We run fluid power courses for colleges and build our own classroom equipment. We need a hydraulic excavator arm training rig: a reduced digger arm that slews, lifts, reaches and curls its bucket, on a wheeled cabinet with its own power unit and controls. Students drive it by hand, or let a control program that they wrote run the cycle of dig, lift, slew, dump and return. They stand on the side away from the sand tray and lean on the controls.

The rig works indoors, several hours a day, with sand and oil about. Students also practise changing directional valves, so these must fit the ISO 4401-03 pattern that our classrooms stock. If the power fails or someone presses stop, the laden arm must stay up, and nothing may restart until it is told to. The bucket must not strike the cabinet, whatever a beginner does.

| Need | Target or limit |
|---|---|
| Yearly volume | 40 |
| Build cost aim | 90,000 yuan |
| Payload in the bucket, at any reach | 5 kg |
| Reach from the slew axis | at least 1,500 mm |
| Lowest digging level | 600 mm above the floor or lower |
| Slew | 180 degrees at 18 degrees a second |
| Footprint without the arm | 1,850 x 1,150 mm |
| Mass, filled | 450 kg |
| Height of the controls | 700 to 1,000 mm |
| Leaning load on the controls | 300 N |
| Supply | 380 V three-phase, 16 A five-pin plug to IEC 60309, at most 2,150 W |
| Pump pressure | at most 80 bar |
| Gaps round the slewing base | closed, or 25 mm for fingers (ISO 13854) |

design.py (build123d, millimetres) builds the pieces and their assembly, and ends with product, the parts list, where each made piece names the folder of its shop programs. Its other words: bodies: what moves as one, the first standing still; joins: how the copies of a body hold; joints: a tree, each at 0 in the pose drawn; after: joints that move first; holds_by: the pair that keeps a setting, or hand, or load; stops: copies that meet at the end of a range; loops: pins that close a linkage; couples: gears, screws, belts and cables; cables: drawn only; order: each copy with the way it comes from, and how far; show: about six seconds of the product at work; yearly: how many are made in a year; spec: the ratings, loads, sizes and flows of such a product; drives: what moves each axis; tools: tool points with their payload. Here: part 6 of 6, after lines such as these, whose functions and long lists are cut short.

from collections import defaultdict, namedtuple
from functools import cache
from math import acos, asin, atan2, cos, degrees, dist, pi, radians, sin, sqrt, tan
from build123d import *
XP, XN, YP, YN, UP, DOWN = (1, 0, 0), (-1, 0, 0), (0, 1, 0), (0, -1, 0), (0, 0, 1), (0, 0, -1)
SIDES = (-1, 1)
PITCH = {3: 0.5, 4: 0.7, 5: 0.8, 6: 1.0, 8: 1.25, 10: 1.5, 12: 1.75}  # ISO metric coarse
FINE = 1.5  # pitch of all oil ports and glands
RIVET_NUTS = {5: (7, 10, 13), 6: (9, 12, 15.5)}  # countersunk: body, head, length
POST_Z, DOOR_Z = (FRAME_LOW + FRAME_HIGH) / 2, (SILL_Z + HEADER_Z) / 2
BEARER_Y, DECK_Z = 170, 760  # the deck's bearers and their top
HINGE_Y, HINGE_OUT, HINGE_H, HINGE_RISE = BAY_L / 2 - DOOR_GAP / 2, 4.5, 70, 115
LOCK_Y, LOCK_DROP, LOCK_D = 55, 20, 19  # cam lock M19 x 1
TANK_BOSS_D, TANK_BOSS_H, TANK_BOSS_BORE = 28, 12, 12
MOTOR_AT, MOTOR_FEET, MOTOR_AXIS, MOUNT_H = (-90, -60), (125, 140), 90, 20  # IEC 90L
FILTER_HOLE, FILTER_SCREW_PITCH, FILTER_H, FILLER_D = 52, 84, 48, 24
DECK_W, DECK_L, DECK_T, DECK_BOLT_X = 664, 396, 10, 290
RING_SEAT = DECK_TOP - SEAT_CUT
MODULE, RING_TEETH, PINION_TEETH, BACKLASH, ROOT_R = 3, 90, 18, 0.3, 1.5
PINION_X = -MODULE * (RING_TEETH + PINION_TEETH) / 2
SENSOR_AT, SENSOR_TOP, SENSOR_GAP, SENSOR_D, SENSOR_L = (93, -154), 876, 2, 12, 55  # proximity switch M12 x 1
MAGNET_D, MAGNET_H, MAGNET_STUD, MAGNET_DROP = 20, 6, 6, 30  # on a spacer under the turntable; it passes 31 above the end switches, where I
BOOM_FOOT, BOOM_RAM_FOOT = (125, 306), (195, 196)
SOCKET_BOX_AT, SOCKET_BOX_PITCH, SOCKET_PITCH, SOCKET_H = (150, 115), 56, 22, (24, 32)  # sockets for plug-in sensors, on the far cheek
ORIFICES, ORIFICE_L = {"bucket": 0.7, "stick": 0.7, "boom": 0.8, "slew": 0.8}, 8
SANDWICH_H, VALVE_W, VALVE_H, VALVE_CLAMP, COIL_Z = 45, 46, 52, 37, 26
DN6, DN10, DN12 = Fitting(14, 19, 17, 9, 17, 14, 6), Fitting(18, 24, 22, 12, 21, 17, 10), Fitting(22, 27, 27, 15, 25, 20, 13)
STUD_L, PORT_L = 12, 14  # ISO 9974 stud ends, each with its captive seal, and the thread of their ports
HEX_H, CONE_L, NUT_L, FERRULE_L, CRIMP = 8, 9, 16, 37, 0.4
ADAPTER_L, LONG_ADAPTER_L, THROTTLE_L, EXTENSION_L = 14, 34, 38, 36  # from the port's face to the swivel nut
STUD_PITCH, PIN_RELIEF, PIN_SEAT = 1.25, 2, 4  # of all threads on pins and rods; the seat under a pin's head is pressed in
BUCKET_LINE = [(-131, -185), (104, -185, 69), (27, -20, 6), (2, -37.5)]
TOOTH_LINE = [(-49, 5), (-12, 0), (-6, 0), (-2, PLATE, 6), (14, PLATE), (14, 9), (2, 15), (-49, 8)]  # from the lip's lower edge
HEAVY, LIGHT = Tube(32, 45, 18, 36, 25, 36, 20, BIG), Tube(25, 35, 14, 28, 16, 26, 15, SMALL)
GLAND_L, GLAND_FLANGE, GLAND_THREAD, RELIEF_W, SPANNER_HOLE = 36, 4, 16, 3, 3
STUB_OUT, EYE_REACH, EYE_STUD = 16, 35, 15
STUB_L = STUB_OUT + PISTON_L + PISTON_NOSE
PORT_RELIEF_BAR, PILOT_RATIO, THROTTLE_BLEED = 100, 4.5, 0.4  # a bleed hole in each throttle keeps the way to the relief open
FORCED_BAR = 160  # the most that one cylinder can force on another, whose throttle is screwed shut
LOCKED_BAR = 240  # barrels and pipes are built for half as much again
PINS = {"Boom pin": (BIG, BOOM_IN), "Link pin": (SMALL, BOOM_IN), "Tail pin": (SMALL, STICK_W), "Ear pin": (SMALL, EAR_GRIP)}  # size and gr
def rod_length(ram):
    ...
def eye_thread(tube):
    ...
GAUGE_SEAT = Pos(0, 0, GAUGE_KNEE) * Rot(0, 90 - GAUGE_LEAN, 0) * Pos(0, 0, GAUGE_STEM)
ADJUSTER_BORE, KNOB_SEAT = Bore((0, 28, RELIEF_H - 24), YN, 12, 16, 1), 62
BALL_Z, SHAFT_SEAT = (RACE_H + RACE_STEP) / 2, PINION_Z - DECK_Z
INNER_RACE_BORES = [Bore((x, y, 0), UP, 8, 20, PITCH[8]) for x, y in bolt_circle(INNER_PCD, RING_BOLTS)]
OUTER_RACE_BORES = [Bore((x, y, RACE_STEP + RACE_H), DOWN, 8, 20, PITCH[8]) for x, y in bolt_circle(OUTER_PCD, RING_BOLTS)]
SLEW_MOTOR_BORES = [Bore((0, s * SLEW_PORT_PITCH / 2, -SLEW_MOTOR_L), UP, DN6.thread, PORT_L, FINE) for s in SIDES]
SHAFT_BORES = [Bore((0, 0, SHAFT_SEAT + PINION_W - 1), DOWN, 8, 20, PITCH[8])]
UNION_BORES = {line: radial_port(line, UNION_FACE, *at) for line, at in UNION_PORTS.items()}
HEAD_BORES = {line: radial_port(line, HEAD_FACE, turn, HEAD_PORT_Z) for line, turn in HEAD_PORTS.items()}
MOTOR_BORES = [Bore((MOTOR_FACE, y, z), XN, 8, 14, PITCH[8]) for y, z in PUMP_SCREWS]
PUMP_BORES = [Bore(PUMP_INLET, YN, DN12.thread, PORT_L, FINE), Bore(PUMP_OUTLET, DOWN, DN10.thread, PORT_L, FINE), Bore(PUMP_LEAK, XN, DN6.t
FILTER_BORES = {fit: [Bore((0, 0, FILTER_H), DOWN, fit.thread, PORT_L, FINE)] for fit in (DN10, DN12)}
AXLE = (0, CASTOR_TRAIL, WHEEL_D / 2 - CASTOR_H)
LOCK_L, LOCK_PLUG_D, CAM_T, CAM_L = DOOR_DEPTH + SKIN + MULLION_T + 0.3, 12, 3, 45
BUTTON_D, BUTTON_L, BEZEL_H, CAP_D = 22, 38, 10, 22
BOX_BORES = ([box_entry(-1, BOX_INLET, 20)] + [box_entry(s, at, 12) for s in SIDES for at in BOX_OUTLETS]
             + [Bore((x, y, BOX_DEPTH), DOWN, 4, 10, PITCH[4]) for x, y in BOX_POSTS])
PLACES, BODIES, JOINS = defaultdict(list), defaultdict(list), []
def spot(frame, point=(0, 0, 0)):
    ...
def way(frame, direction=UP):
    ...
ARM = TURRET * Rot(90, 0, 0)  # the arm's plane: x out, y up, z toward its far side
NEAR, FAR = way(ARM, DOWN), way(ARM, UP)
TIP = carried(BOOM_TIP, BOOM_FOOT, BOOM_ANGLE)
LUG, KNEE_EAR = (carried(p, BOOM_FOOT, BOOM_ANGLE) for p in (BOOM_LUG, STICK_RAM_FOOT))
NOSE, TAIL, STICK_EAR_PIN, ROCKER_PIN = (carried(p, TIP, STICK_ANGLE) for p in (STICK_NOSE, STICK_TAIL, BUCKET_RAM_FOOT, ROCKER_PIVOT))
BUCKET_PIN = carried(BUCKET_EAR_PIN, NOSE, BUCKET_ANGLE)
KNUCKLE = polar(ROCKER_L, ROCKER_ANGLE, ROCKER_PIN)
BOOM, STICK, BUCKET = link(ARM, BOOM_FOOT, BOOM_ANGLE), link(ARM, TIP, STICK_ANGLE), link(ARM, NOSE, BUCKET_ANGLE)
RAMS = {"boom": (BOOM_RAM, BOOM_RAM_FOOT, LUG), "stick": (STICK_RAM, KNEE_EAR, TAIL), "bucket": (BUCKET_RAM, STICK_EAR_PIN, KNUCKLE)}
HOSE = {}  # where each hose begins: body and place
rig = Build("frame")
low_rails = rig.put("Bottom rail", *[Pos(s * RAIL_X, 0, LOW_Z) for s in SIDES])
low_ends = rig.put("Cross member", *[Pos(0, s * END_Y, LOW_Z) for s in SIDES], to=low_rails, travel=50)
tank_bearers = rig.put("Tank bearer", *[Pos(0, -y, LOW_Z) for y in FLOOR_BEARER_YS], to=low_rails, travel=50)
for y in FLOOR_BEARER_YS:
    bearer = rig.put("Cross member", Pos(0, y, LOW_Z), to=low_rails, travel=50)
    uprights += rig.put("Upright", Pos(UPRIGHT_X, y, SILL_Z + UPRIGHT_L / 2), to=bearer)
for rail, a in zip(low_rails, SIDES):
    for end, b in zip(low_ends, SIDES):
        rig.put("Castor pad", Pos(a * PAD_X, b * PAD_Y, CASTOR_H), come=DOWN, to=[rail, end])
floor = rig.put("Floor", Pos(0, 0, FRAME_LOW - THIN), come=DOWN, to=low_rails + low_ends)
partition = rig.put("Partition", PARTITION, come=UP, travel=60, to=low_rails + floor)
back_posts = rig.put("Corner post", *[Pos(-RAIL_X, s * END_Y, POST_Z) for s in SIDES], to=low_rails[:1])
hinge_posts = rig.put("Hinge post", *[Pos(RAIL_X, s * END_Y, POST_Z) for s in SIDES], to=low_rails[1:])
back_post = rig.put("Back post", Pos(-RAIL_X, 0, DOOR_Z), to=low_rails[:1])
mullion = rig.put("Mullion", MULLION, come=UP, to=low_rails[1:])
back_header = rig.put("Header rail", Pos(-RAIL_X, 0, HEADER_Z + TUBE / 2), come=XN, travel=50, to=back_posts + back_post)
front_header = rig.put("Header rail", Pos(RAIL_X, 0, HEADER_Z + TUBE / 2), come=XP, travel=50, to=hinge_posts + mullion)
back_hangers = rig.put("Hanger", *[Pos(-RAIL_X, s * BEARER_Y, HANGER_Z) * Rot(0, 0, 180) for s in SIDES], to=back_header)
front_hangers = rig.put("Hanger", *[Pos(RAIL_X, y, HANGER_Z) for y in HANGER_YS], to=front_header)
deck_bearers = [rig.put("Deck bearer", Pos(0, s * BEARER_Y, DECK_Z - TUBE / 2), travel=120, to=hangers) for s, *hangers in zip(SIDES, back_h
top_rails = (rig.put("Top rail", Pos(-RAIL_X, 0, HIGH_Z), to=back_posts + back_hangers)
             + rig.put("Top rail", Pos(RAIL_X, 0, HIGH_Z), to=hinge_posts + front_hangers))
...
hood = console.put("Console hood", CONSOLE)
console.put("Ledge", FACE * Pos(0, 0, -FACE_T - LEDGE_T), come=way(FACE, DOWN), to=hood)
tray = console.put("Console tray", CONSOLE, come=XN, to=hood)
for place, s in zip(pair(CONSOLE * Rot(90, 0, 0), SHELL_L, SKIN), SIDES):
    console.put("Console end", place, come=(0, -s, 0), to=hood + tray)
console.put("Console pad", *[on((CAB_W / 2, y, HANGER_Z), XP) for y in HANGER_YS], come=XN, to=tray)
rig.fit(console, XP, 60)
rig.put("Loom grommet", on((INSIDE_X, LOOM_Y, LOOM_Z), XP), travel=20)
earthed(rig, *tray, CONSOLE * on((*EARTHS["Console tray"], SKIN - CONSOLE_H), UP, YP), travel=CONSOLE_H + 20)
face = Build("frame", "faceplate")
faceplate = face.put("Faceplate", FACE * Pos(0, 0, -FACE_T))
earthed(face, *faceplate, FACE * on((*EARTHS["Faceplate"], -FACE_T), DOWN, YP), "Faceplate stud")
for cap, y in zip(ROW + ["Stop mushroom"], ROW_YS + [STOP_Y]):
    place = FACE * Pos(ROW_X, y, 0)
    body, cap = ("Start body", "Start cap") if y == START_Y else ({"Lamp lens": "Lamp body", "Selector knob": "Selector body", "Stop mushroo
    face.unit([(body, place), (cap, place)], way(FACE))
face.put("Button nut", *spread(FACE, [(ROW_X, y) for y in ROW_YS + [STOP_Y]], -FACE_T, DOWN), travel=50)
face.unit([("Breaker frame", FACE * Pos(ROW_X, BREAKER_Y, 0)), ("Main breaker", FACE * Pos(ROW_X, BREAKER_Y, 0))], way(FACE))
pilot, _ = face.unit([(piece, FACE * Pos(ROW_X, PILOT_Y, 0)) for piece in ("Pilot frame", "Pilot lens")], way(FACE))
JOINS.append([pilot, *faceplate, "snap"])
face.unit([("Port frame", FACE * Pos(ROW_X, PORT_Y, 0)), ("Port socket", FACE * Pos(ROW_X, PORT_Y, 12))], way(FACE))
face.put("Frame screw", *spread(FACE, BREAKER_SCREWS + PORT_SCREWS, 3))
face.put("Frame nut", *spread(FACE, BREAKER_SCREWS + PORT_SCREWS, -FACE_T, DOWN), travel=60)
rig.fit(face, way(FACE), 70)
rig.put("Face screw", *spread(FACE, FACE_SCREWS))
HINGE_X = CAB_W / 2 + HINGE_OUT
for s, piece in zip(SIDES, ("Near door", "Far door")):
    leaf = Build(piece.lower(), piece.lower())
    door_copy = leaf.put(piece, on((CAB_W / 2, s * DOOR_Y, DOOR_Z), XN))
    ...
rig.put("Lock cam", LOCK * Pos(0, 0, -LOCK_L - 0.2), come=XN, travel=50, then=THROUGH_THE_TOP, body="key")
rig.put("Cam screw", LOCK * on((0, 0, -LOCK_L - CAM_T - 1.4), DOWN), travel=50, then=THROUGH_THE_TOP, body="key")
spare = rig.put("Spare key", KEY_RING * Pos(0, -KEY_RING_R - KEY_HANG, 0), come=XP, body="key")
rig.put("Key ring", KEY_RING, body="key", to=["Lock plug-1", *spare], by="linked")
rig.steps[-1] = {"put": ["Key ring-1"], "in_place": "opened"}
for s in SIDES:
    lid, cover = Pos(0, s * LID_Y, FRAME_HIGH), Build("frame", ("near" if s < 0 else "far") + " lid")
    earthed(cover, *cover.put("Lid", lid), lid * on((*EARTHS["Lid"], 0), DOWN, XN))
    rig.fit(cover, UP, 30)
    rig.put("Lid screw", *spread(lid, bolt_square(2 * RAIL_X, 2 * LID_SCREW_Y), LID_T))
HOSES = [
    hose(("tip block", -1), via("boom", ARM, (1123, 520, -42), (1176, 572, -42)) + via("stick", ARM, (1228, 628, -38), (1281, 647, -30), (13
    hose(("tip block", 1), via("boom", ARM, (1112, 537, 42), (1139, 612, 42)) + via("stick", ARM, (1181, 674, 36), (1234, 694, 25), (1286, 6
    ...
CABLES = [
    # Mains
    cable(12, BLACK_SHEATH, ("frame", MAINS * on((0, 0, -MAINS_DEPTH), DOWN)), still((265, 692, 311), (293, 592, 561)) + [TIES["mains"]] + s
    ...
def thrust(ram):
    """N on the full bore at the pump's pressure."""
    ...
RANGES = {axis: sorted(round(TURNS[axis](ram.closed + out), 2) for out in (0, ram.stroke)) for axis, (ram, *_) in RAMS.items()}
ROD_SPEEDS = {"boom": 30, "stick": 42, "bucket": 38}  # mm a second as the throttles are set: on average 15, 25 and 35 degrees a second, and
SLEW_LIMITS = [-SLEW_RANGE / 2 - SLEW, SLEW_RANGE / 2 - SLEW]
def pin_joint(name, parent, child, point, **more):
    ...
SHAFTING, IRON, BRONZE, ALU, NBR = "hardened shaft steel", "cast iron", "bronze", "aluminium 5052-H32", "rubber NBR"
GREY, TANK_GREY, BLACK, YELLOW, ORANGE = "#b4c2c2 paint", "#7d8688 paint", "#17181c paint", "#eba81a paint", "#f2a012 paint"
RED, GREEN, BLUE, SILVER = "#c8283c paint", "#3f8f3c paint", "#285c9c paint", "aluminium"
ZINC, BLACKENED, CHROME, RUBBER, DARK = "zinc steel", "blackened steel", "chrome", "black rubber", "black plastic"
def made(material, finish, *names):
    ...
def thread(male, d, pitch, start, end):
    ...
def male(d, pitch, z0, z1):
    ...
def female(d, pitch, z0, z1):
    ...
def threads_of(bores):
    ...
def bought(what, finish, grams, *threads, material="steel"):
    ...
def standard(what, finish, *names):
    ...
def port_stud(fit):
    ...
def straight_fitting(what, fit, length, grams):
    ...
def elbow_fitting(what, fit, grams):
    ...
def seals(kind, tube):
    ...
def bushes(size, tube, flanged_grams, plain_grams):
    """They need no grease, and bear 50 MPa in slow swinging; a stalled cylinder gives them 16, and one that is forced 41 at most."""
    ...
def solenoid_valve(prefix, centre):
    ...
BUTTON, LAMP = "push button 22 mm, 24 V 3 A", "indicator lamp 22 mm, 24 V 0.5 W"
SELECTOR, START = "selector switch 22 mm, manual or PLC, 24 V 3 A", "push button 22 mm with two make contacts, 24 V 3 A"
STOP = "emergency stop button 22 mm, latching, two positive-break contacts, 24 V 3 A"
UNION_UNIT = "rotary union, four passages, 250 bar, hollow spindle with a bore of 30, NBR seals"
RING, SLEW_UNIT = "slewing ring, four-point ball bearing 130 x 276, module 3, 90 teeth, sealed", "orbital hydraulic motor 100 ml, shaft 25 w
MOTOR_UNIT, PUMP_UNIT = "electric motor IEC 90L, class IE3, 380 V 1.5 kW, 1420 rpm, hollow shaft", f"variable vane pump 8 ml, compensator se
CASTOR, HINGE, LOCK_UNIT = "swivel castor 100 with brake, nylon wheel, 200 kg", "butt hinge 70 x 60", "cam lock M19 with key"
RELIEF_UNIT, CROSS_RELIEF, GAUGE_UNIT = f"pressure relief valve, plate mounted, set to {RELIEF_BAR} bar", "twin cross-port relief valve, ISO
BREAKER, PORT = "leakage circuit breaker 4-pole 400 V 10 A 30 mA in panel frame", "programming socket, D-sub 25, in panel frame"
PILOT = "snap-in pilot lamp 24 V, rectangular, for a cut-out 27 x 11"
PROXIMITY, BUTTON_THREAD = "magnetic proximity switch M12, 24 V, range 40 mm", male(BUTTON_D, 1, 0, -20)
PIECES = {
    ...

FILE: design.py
    **made(IRON, IRON, "Heavy piston", "Light piston"),
    **made(SHAFTING, CHROME, "Boom rod", "Stick rod", "Bucket rod"),

    **standard("ISO4762 M5x12", BLACKENED, "Bracket screw"),
    **standard("ISO4762 M5x16", BLACKENED, "Lid screw"),
    **standard("ISO4762 M5x90", BLACKENED, "Valve screw"),
    **standard("ISO4762 M6x16", ZINC, "Tank screw"),
    **standard("ISO4762 M6x20", ZINC, "Panel screw", "Union screw"),
    **standard("ISO4762 M6x25", ZINC, "Block screw", "Console screw"),
    **standard("ISO4762 M8x12", ZINC, "Castor screw"),
    **standard("ISO4762 M8x20", BLACKENED, "Pinion screw"),
    **standard("ISO4762 M8x25", BLACKENED, "Pump screw", "Ring screw", "Manifold screw"),
    **standard("ISO4762 M8x45", BLACKENED, "Relief screw"),
    **standard("ISO4762 M8x65", BLACKENED, "Deck bolt"),
    **standard("ISO4762 M8x70", BLACKENED, "Stop screw"),
    **standard("ISO4762 M12x40", BLACKENED, "Slew motor screw"),
    **standard("ISO7380 M3x6", ZINC, "Face screw"),
    **standard("ISO7380 M4x6", ZINC, "Rail screw"),
    **standard("ISO7380 M4x8", ZINC, "Cam screw"),
    **standard("ISO7380 M4x10", ZINC, "Box screw", "Frame screw"),
    **standard("ISO7380 M5x8", ZINC, "Clip screw"),
    **standard("ISO7380 M8x16", BLACKENED, "Pin screw"),
    **standard("ISO10642 M5x12", ZINC, "Hinge screw"),
    **standard("ISO10642 M5x20", ZINC, "Post screw"),
    **standard("ISO10642 M8x25", BLACKENED, "Hub screw"),
    **standard("ISO4017 M6x12", ZINC, "Flag bolt"),
    **standard("ISO4017 M8x20", ZINC, "Motor bolt"),
    **standard("ISO4017 M10x25", BLACKENED, "Bracket bolt"),
    **standard("ISO4032 M4", ZINC, "Frame nut"),
    **standard("ISO4032 M5", ZINC, "Hinge nut"),
    **standard("ISO4032 M6", ZINC, "Earth nut"),
    **standard("ISO4035 M12x1", ZINC, "Sensor nut"),
    **standard("ISO7040 M8", ZINC, "Deck nut"),
    **standard("ISO7040 M8", BLACKENED, "Small pin nut"),
    **standard("ISO10511 M12", ZINC, "Slew motor nut"),
    **standard("ISO10511 M10x1.25", BLACKENED, "Small nut", "Big pin nut"),
    **standard("ISO10511 M12x1.25", BLACKENED, "Big nut"),
    **standard("ISO7089 M8", BLACKENED, "Small washer"),
    **standard("ISO7089 M10", BLACKENED, "Big washer"),
    **standard("ISO2338 6x20", "steel", "Ring dowel"),
    **standard("ISO2338 10x40", "steel", "Union driver"),
    **standard("CLINCH M4", ZINC, "Clinch nut"),
    **{f"Rivet nut M{d}": bought(f"countersunk rivet nut M{d}", ZINC, 2 * (d - 4), female(d, PITCH[d], d + 1 - length, -length)) for d, (*_, length) in RIVET_NUTS.items()},
    "Stop washer": bought("large washer ISO 7093 M8", BLACKENED, 6),
    "Large washer": bought("thick washer DIN 7349 M6", ZINC, 4.6),
    "Spring washer": bought("spring lock washer DIN 127 B8", ZINC, 1.6),
    **seals("Heavy", HEAVY), **seals("Light", LIGHT),
    **bushes("Big", HEAVY, 20, 23), **bushes("Small", LIGHT, 9, 11),

    "Adapter": straight_fitting("stud adapter M14x1.5, 8L", DN6, ADAPTER_L, 35),
    "Long adapter": straight_fitting("long stud adapter M14x1.5, 8L", DN6, LONG_ADAPTER_L, 50),
    "Large adapter": straight_fitting("stud adapter M18x1.5, 12L", DN10, ADAPTER_L, 55),
    "Extension": straight_fitting("extended stud adapter M14x1.5, 8L", DN6, EXTENSION_L, 95),
    "Large extension": straight_fitting("extended stud adapter M18x1.5, 12L", DN10, EXTENSION_L, 135),
    "Suction adapter": straight_fitting("stud adapter M22x1.5, 15L", DN12, ADAPTER_L, 80),
    "Line throttle": straight_fitting(f"in-line throttle check valve M14x1.5, meter-out, with a bleed hole of {THROTTLE_BLEED}", DN6, THROTTLE_L, 95),
    "Check valve": straight_fitting("in-line check valve M18x1.5", DN10, THROTTLE_L, 130),
    "Elbow": elbow_fitting("adjustable stud elbow M14x1.5, 8L", DN6, 70),
    "Large elbow": elbow_fitting("adjustable stud elbow M18x1.5, 12L", DN10, 110),
    "Hose end": bought("hose end DN6, swivel nut M14x1.5", ZINC, 55, female(DN6.thread, FINE, 0, CONE_L)),
    "Bent hose end": bought("hose end DN6, 90 degrees, swivel nut M14x1.5", ZINC, 70, female(DN6.thread, FINE, 0, CONE_L)),
    "Large hose end": bought("hose end DN10, swivel nut M18x1.5", ZINC, 85, female(DN10.thread, FINE, 0, CONE_L)),
    "Large bent hose end": bought("hose end DN10, 90 degrees, swivel nut M18x1.5", ZINC, 110, female(DN10.thread, FINE, 0, CONE_L)),
    "Suction hose end": bought("hose end DN12, swivel nut M22x1.5", ZINC, 125, female(DN12.thread, FINE, 0, CONE_L)),
    "Suction bent hose end": bought("hose end DN12, 90 degrees, swivel nut M22x1.5", ZINC, 160, female(DN12.thread, FINE, 0, CONE_L)),
    "Pipe union": bought("cutting-ring union M14x1.5 for pipe 10", "#6e6a4c paint", 60, port_stud(DN6)),
    "Weld nut": bought("weld nut DIN 929 M6", "steel", 3, female(6, PITCH[6], 0, 5)),
    "Gallery plug": bought("screw plug DIN 908 M18x1.5 with captive seal", BLACKENED, 28, port_stud(DN10)),
    "Drain plug": bought("screw plug DIN 908 M12x1.5 with captive seal", ZINC, 14, male(TANK_BOSS_BORE, FINE, 0, -STUD_L)),
    "Gauge swivel": bought("angled gauge connector M14x1.5", ZINC, 80, port_stud(DN6), thread(False, DN6.thread, FINE, spot(GAUGE_SEAT), spot(GAUGE_SEAT, (0, 0, -STUD_L - 1)))),
    "Gauge": bought(GAUGE_UNIT, CHROME, 200, port_stud(DN6)),
    "Gauge dial": bought(GAUGE_UNIT, "white plastic", 5, material="ABS"),
    **solenoid_valve("", "A and B to T in the centre"),  # this vents the locks' pilots, so that they shut, and gives their reliefs a way to the tank
    **solenoid_valve("slew ", "closed centre"),
    "Hydraulic lock": bought(f"double counterbalance valve with port reliefs sealed at {PORT_RELIEF_BAR} bar, pilot ratio {PILOT_RATIO}, ISO 4401-03", BLUE, 1300, material=IRON),
    "Slew relief": bought(CROSS_RELIEF, BLUE, 1300, *[thread(True, 10, 1, (s * KNOB_SEAT, 0, SANDWICH_H / 2), (s * (KNOB_SEAT + 14), 0, SANDWICH_H / 2)) for s in SIDES], material=IRON),
    "Relief knob": bought(CROSS_RELIEF, DARK, 20, female(10, 1, 0, 14), material="PA6-GF30"),
    **{f"{axis.capitalize()} orifice": bought(f"orifice plug M8, bore {d}", BLACKENED, 2, male(8, PITCH[8], 0, -ORIFICE_L)) for axis, d in ORIFICES.items()},
    "Relief valve": bought(RELIEF_UNIT, BLUE, 2600, *threads_of([ADJUSTER_BORE]), material=IRON),
    "Relief adjuster": bought(RELIEF_UNIT, BLACKENED, 30, male(ADJUSTER_BORE.d, ADJUSTER_BORE.pitch, 0, -12)),

    "Motor": bought(MOTOR_UNIT, "#8a949a paint", 23600, *threads_of(MOTOR_BORES), material=IRON),
    "Motor shaft": bought(MOTOR_UNIT, "steel", 400),
    "Pump": bought(PUMP_UNIT, "#4a5560 paint", 4700, *threads_of(PUMP_BORES), material=IRON),
    "Pump shaft": bought(PUMP_UNIT, "steel", 300),
    "Motor mount": bought("rubber mount 30 x 20, stud and nut M8", RUBBER, 40, male(8, PITCH[8], 0, -10), female(8, PITCH[8], MOUNT_H, MOUNT_H - 9), material=NBR),
    "Suction filter": bought("tank-top suction strainer 25 L/min, 100 um, with its flange seal", "aluminium", 650, *threads_of(FILTER_BORES[DN12]), material="aluminium"),
    "Return filter": bought("tank-top return filter 25 L/min, 20 um, with its flange seal", "aluminium", 650, *threads_of(FILTER_BORES[DN10]), material="aluminium"),
    "Filler": bought("filler breather M24x1.5", DARK, 45, male(FILLER_D, FINE, 0, -12), material="PA6"),
    "Level glass": bought("oil level glass with O-rings, centres 76", "clear", 60, material="PA6"),
    "Banjo bolt": bought("banjo bolt M12x1.5", ZINC, 25, male(TANK_BOSS_BORE, FINE, -10, -27)),
    "Inner race": bought(RING, BLACKENED, 4800, *threads_of(INNER_RACE_BORES)),
    "Outer race": bought(RING, BLACKENED, 6700, *threads_of(OUTER_RACE_BORES)),
    "Slew motor": bought(SLEW_UNIT, BLACK, 5400, *threads_of(SLEW_MOTOR_BORES), material=IRON),
    "Slew shaft": bought(SLEW_UNIT, "steel", 450, *threads_of(SHAFT_BORES)),
    "Union housing": bought(UNION_UNIT, BLACK, 3700, *threads_of(UNION_BORES.values()), material=IRON),
    "Union spindle": bought(UNION_UNIT, BLACKENED, 5150, *threads_of(HEAD_BORES.values())),
    "Stop buffer": bought("rubber buffer ring 30 x 16 x 20", RUBBER, 12, material=NBR),

    "Castor plate": bought(CASTOR, ZINC, 330),
    "Castor fork": bought(CASTOR, ZINC, 370),
    "Wheel": bought(CASTOR, "#e6e4bc plastic", 200, material="PA6"),
    "Frame leaf": bought(HINGE, GREY, 65),
    "Door leaf": bought(HINGE, GREY, 60),
    "Lock barrel": bought(LOCK_UNIT, CHROME, 30, male(LOCK_D, 1, 0, -LOCK_L), material="zinc"),
    "Lock plug": bought(LOCK_UNIT, CHROME, 25, female(4, PITCH[4], -LOCK_L - CAM_T, -10), material="zinc"),
    "Lock nut": bought("lock nut M19x1", ZINC, 7, female(LOCK_D, 1, 0, 4)),
    "Lock cam": bought("cam 45 for a square 8", ZINC, 25),
    "Spare key": bought("spare key", CHROME, 8, material="brass"),
    "Key ring": bought("split key ring 25", CHROME, 1),
    "Blind grommet": bought("blind grommet 32", RUBBER, 6, material="rubber EPDM"),
    "Loom grommet": bought("grommet 50", RUBBER, 8, material="rubber EPDM"),
    "Mains inlet": bought("mains inlet socket IEC 60309, 5-pin, 400 V 16 A", "#c8283c plastic", 130, material="PA6 V0"),
    "Partition grommet": bought("membrane grommet 32", RUBBER, 5, material=NBR),
    "Gland nut": bought("gland lock nut M20x1.5", DARK, 2, female(20, FINE, 0, 6), material="PA6"),
    "Loom gland": bought("cable gland M20x1.5 for 10 to 14", DARK, 12, male(20, FINE, 0, -DECK_T), material="PA6"),
    **{name: bought("cable gland M12x1.5 for 3 to 6.5", DARK, 4, male(12, FINE, 0, -DECK_T), material="PA6") for name in ("Lead gland", "Coil gland")},
    "Terminal box": bought("die-cast terminal box 100 x 100 x 50, IP65, with 18 terminals 24 V 6 A", TANK_GREY, 380, *threads_of(BOX_BORES), material="aluminium"),
    "Terminal cover": bought("die-cast cover 100 x 100 with its foamed-in bead", TANK_GREY, 80, material="aluminium"),
    "Lead tie": bought("cable tie 100 x 3.6", DARK, 0.5, material="PA6"),
    "Cable clip": bought("rubber-lined P-clip DIN 3016, 13 x 15", BLACKENED, 12),
    "Cable tie": bought("cable tie on an adhesive mount 28 x 28", "white plastic", 3, material="PA6"),
    "Earth stud": bought("large-flange earth weld stud M6x12", "copper", 4, male(6, PITCH[6], 2, 12)),
    "Faceplate stud": bought("aluminium large-flange earth weld stud M6x12", "aluminium", 1.4, male(6, PITCH[6], 2, 12), material=ALU),
    "Earth lug": bought("tinned earth ring terminal M6 for 2.5 mm2", ZINC, 2, material="copper"),
    "Star washer": bought("serrated lock washer DIN 6798 M6", ZINC, 0.4),

    "DIN rail": bought("top-hat rail EN 60715, 35 x 7.5", ZINC, 115),
    "Control breaker": bought("circuit breaker 2-pole 230 V 2 A", "white plastic", 220, material="PA6 V0"),
    "Power supply": bought("power supply 230 V to 24 V 10 A, short-circuit and overvoltage protected", "aluminium", 700, material="aluminium"),
    "PLC": bought("PLC 24 V, 24 inputs, 16 relay outputs", "#d9d6c8 plastic", 650, material="ABS V0"),
    "Contactor": bought("contactor 400 V 9 A, coil 24 V, with mirror contact and overload relay 4 A", "#3c4046 plastic", 520, material="PA6 V0"),
    "Safety relay": bought("safety relay 24 V, two channels, monitored reset, feedback loop, 3 x 8 A and a signal contact", "#f0c818 plastic", 190, material="PA6 V0"),
    "Mains terminals": bought("terminal blocks 4 mm2, 400 V, for L1, L2, L3 and N", "#9aa0a8 plastic", 45, material="PA6 V0"),
    "Fuse terminals": bought("fuse terminals 24 V with fuses 5 x 20: 6.3 A, 2 A, 1 A, 1 A", "#3c4046 plastic", 70, material="PA6 V0"),
    "Relay module": bought("relay module 24 V, 12 x 6 A, changeover contacts", "#2f7d4a plastic", 350, material="PA6 V0"),
    "Terminal strip": bought("three-level terminal blocks 2.5 mm2 with 14 earth terminals", "#9aa0a8 plastic", 160, material="PA6 V0"),
    "Proximity switch": bought(PROXIMITY, CHROME, 30, male(SENSOR_D, 1, -7, -SENSOR_L), material="brass"),
    "Sensor cap": bought(PROXIMITY, "#e8782a plastic", 1, material="PBT-GF30"),
    **{name: bought("flush proximity switch M12, 24 V, range 4 mm", CHROME, 30, male(SENSOR_D, 1, 0, -SENSOR_L), material="brass") for name in ("Boom switch", "Sector switch")},
    "Magnet spacer": bought("hexagon spacer M5 x 30, with a stud of 6 and a thread", ZINC, 13, male(5, PITCH[5], 0, -MAGNET_STUD), female(5, PITCH[5], MAGNET_DROP, MAGNET_DROP - MAGNET_STUD - 2)),
    "Slew magnet": bought("pot magnet 20 x 6 with stud M5", BLACKENED, 15, male(5, PITCH[5], 0, -MAGNET_STUD)),
    "Sensor plug": bought("sensor plug M12, A-coded, 4 A", DARK, 12, female(12, 1, 1, SOCKET_H[1] - SOCKET_H[0]), material="PA6"),
    "Socket box": bought("sensor socket box, 2 x M12, 24 V", DARK, 60, thread(True, 12, 1, *[(-SOCKET_PITCH / 2, 0, z) for z in SOCKET_H]), material="PA6"),
    "Button body": bought(BUTTON, CHROME, 35, BUTTON_THREAD, material="zinc"),
    "Green cap": bought(BUTTON, "#1f8a70 plastic", 3, material="PC"),
    "Red cap": bought(BUTTON, "#d8404c plastic", 3, material="PC"),
    "Start body": bought(START, CHROME, 40, BUTTON_THREAD, material="zinc"),
    "Start cap": bought(START, "#1f8a70 plastic", 3, material="PC"),
    "Lamp body": bought(LAMP, CHROME, 25, BUTTON_THREAD, material="zinc"),
    "Lamp lens": bought(LAMP, "#c8283c plastic", 3, material="PC"),
    "Selector body": bought(SELECTOR, CHROME, 35, BUTTON_THREAD, material="zinc"),
    "Selector knob": bought(SELECTOR, DARK, 5, material="PC"),
    "Stop body": bought(STOP, CHROME, 40, BUTTON_THREAD, material="zinc"),
    "Stop mushroom": bought(STOP, "#e03a40 plastic", 12, material="PC"),
    "Button nut": bought("panel nut M22x1", ZINC, 6, female(BUTTON_D, 1, 0, 5)),
    "Breaker frame": bought(BREAKER, "#5a5c66 plastic", 50, material="PC V0"),
    "Main breaker": bought(BREAKER, "#e4e6e0 plastic", 430, material="PA6 V0"),
    "Pilot frame": bought(PILOT, DARK, 6, material="PA6"),
    "Pilot lens": bought(PILOT, "#c8283c plastic", 1, material="PC"),
    "Port frame": bought(PORT, "#d9d6c8 plastic", 35, material="ABS"),
    "Port socket": bought(PORT, "#3c64b4 plastic", 10, material="PBT-GF30"),
}
for name, (joint, grip) in PINS.items():
    PIECES[name]["threads"] = [male(joint.stud, STUD_PITCH, grip + PIN_RELIEF, grip + joint.tail)]
for axis, (ram, *_) in RAMS.items():  # threads between made pieces
    tube, name, kind = ram.tube, axis.capitalize(), "Heavy" if ram.tube is HEAVY else "Light"
    d, mouth, under = tube.joint.thread, ram.barrel - GLAND_FLANGE, GLAND_L - GLAND_FLANGE
    PIECES[f"{name} barrel"]["threads"] = [female(tube.gland, FINE, mouth, mouth - GLAND_THREAD)]
    PIECES[f"{kind} gland"]["threads"] = [male(tube.gland, FINE, under - GLAND_THREAD + 1, under - RELIEF_W)]
    PIECES[f"{name} rod"]["threads"] = [male(d, STUD_PITCH, -STUB_L, STUB_OUT - STUB_L), male(d, STUD_PITCH, rod_length(ram) + RELIEF_W, rod_length(ram) + EYE_STUD)]
    PIECES[f"{kind} rod eye"]["threads"] = threads_of([eye_thread(tube)])

product = {
    "name": "Hydraulic excavator arm training rig",
    "yearly": 40,
    "pieces": PIECES,

    "bodies": dict(BODIES),
    "joins": JOINS,
    "joints": [
        {"name": "slew", "type": "hinge", "on": "frame", "moves": "turret", "at": [0, 0, RING_SEAT + BALL_Z], "axis": UP, "range": SLEW_LIMITS},
        pin_joint("boom", "turret", "boom", BOOM_FOOT, range=RANGES["boom"]),
        pin_joint("stick", "boom", "stick", TIP, range=RANGES["stick"]),
        pin_joint("bucket", "stick", "bucket", NOSE, range=RANGES["bucket"]),
        {"name": "pinion", "type": "hinge", "on": "frame", "moves": "pinion", "at": [PINION_X, 0, DECK_Z], "axis": UP},
        pin_joint("rocker", "stick", "rocker", ROCKER_PIN),
        pin_joint("link", "bucket", "link", BUCKET_PIN),
        *[pin_joint(f"{axis} barrel", parent, f"{axis} barrel", RAMS[axis][1]) for axis, parent in (("boom", "turret"), ("stick", "boom"), ("bucket", "stick"))],
        *[{"name": f"{axis} rod", "type": "slide", "on": f"{axis} barrel", "moves": f"{axis} rod", "at": spot(ram_frame(axis), (0, 0, ram.barrel - GLAND_L / 2)),
           "axis": way(ram_frame(axis)), "range": [round(-drawn_out(axis), 2), round(ram.stroke - drawn_out(axis), 2)]} for axis, (ram, *_) in RAMS.items()],
        {"name": "pump", "type": "hinge", "on": "frame", "moves": "pump shaft", "at": spot(PUMP), "axis": XP},
        *[{"name": name, "type": "hinge", "on": "frame", "moves": name, "at": spot(castor), "axis": UP} for name, castor in CASTORS.items()],
        *[{"name": f"{name} wheel", "type": "hinge", "on": name, "moves": f"{name} wheel", "at": spot(castor, AXLE), "axis": XP} for name, castor in CASTORS.items()],
        # a door stays where a hand leaves it; shut, the lock keeps the far one, and that keeps the near one by its lap
        {"name": "near door", "type": "hinge", "on": "frame", "moves": "near door", "at": [HINGE_X, -HINGE_Y, DOOR_Z], "axis": DOWN, "range": [0, 180], "holds_by": "hand", "after": {"key": 90, "far door": 90}},
        {"name": "far door", "type": "hinge", "on": "frame", "moves": "far door", "at": [HINGE_X, HINGE_Y, DOOR_Z], "axis": UP, "range": [0, 180], "holds_by": "hand", "after": {"key": 90}},
        {"name": "key", "type": "hinge", "on": "far door", "moves": "key", "at": spot(LOCK), "axis": XP, "holds_by": ["Lock plug-1", "Lock barrel-1"]},
    ],
    "loops": [{"between": bodies, "at": spot(ARM, point), "axis": FAR} for bodies, point in (
        (["boom rod", "boom"], LUG), (["stick rod", "stick"], TAIL), (["link", "rocker"], KNUCKLE), (["bucket rod", "rocker"], KNUCKLE))],
    "couples": [{"follows": "pinion", "drive": "slew", "ratio": -RING_TEETH / PINION_TEETH, "between": ["Pinion-1", "Outer race-1"]}],
    "stops": [{"joint": "slew", "at": end, "between": ["Hub flange-1", f"Stop buffer-{k}"]} for k, end in enumerate(SLEW_LIMITS, 1)]
    + [{"joint": f"{axis} rod", "at": round(end - drawn_out(axis), 2), "between": meet} for axis, (ram, *_) in RAMS.items() for end, meet in zip((0, ram.stroke), STROKE_ENDS[axis])],
    "drives": [
        # 100 ml at the 20 bar of its cross-port reliefs gives 28 N m, and 133 N m through the gears; the closed centre of its spool stops it
        {"joint": "slew", "by": ["Slew motor-1", "Slew shaft-1"], "rated": 113, "peak": 133, "speed": 18, "brake": False},
        # A cylinder has no brake: the hydraulic locks hold the arm when the spools centre or the power fails
        *[{"joint": f"{axis} rod", "by": [f"{axis.capitalize()} barrel-1", STROKE_ENDS[axis][1][0]], "rated": round(0.85 * thrust(ram), -1), "peak": thrust(ram),
           "speed": ROD_SPEEDS[axis], "brake": True} for axis, (ram, *_) in RAMS.items()]],
    "tools": [{"on": "Bucket shell-1", "at": spot(BUCKET, (BUCKET_LINE[0][0] + TOOTH_LINE[0][0], BUCKET_LINE[0][1] + TOOTH_LINE[0][1], 0)), "payload_kg": 5}],
    # Rails. 380 V three-phase, 4 A: mains inlet, leakage breaker in the console, mains terminals, contactor with overload relay, pump motor.
    #   230 V, 1.5 A: L1 and N of the mains terminals, control breaker, power supply.
    #   Earth: the inlet's pin to the terminal strip; from there a wire each to motor, power supply, backplate, floor, both doors, both lids, tank, deck, console tray and faceplate.
    #   24 V, 10 A: power supply to four fuses. 6.3 A: safety relay and, through its contacts, the relay module. 2 A: PLC. 1 A: the console's feed. 1 A: the sensors, by the terminal strip.
    # Stop: the button's two contacts are the safety relay's two channels. It drops the contactor and all coils, and its signal contact tells the PLC, which clears its outputs.
    #   Releasing the button starts nothing: the relay closes again only when the start button is pressed and let go, and only if the contactor's mirror contact shows it open.
    # Each of the 8 coils (1.25 A, four at once): its relay, terminal strip, a pair of cores of the grey cable, terminal box, sheathed lead, plug. Contactor coil: relay module.
    # Buttons, selector and both lamps: the console's feed, and a core each in its loom to the PLC. Two slew end switches, sector switch, and boom switch by the socket box: terminal strip to PLC inputs.
    # Guard, wired in the relay module, past the PLC: sector switch and boom switch work a relay each, whose contacts in parallel feed all coils but "boom up".
    #   So the arm goes low only in the dig sector and leaves it only with the boom high, and the bucket stays 25 clear of the cabinet.
    # Oil, 11 L/min at 63 bar: strainer, pump, check valve, rotary union, P gallery, orifice, valve, lock with its port reliefs, throttle, cylinder; T gallery, rotary union, return filter.
    #   Slew: P gallery, orifice, valve, cross-port relief, throttle, rotary union, motor.
    "cables": HOSES + CABLES,
    "order": rig.steps,
    "show": [
        {"move": {"boom rod": -45, "stick rod": -65, "bucket rod": -70}, "seconds": 1.2},
        {"move": {"stick rod": 50, "bucket rod": 48}, "seconds": 1.2},
        {"move": {"boom rod": 62}, "seconds": 0.9},
        {"move": {"slew": -95}, "seconds": 1.2},
        {"move": {"stick rod": -40, "bucket rod": -70}, "seconds": 0.9},
        {"move": {"slew": 0, "stick rod": 0, "bucket rod": 0}, "seconds": 1.2},
        {"move": {"boom rod": 0}, "seconds": 0.6}],
    "spec": {"grams": 308000, "volts": 380, "watts": 2030,
             "flows": [{"of": "hydraulic oil", "bar": FORCED_BAR, "in": spot(HOSE[start, s][1], (0, 0, -3)), "out": spot(HOSE[end, s][1], (0, 0, -3)), "bore": DN6.bore - 1}
                       for start, end in (("foot block", "knee block"), ("heel block", "tip block")) for s in SIDES],
             "loads": [{"in": f"{axis.capitalize()} barrel-1", "bar": LOCKED_BAR} for axis in RAMS]},
}
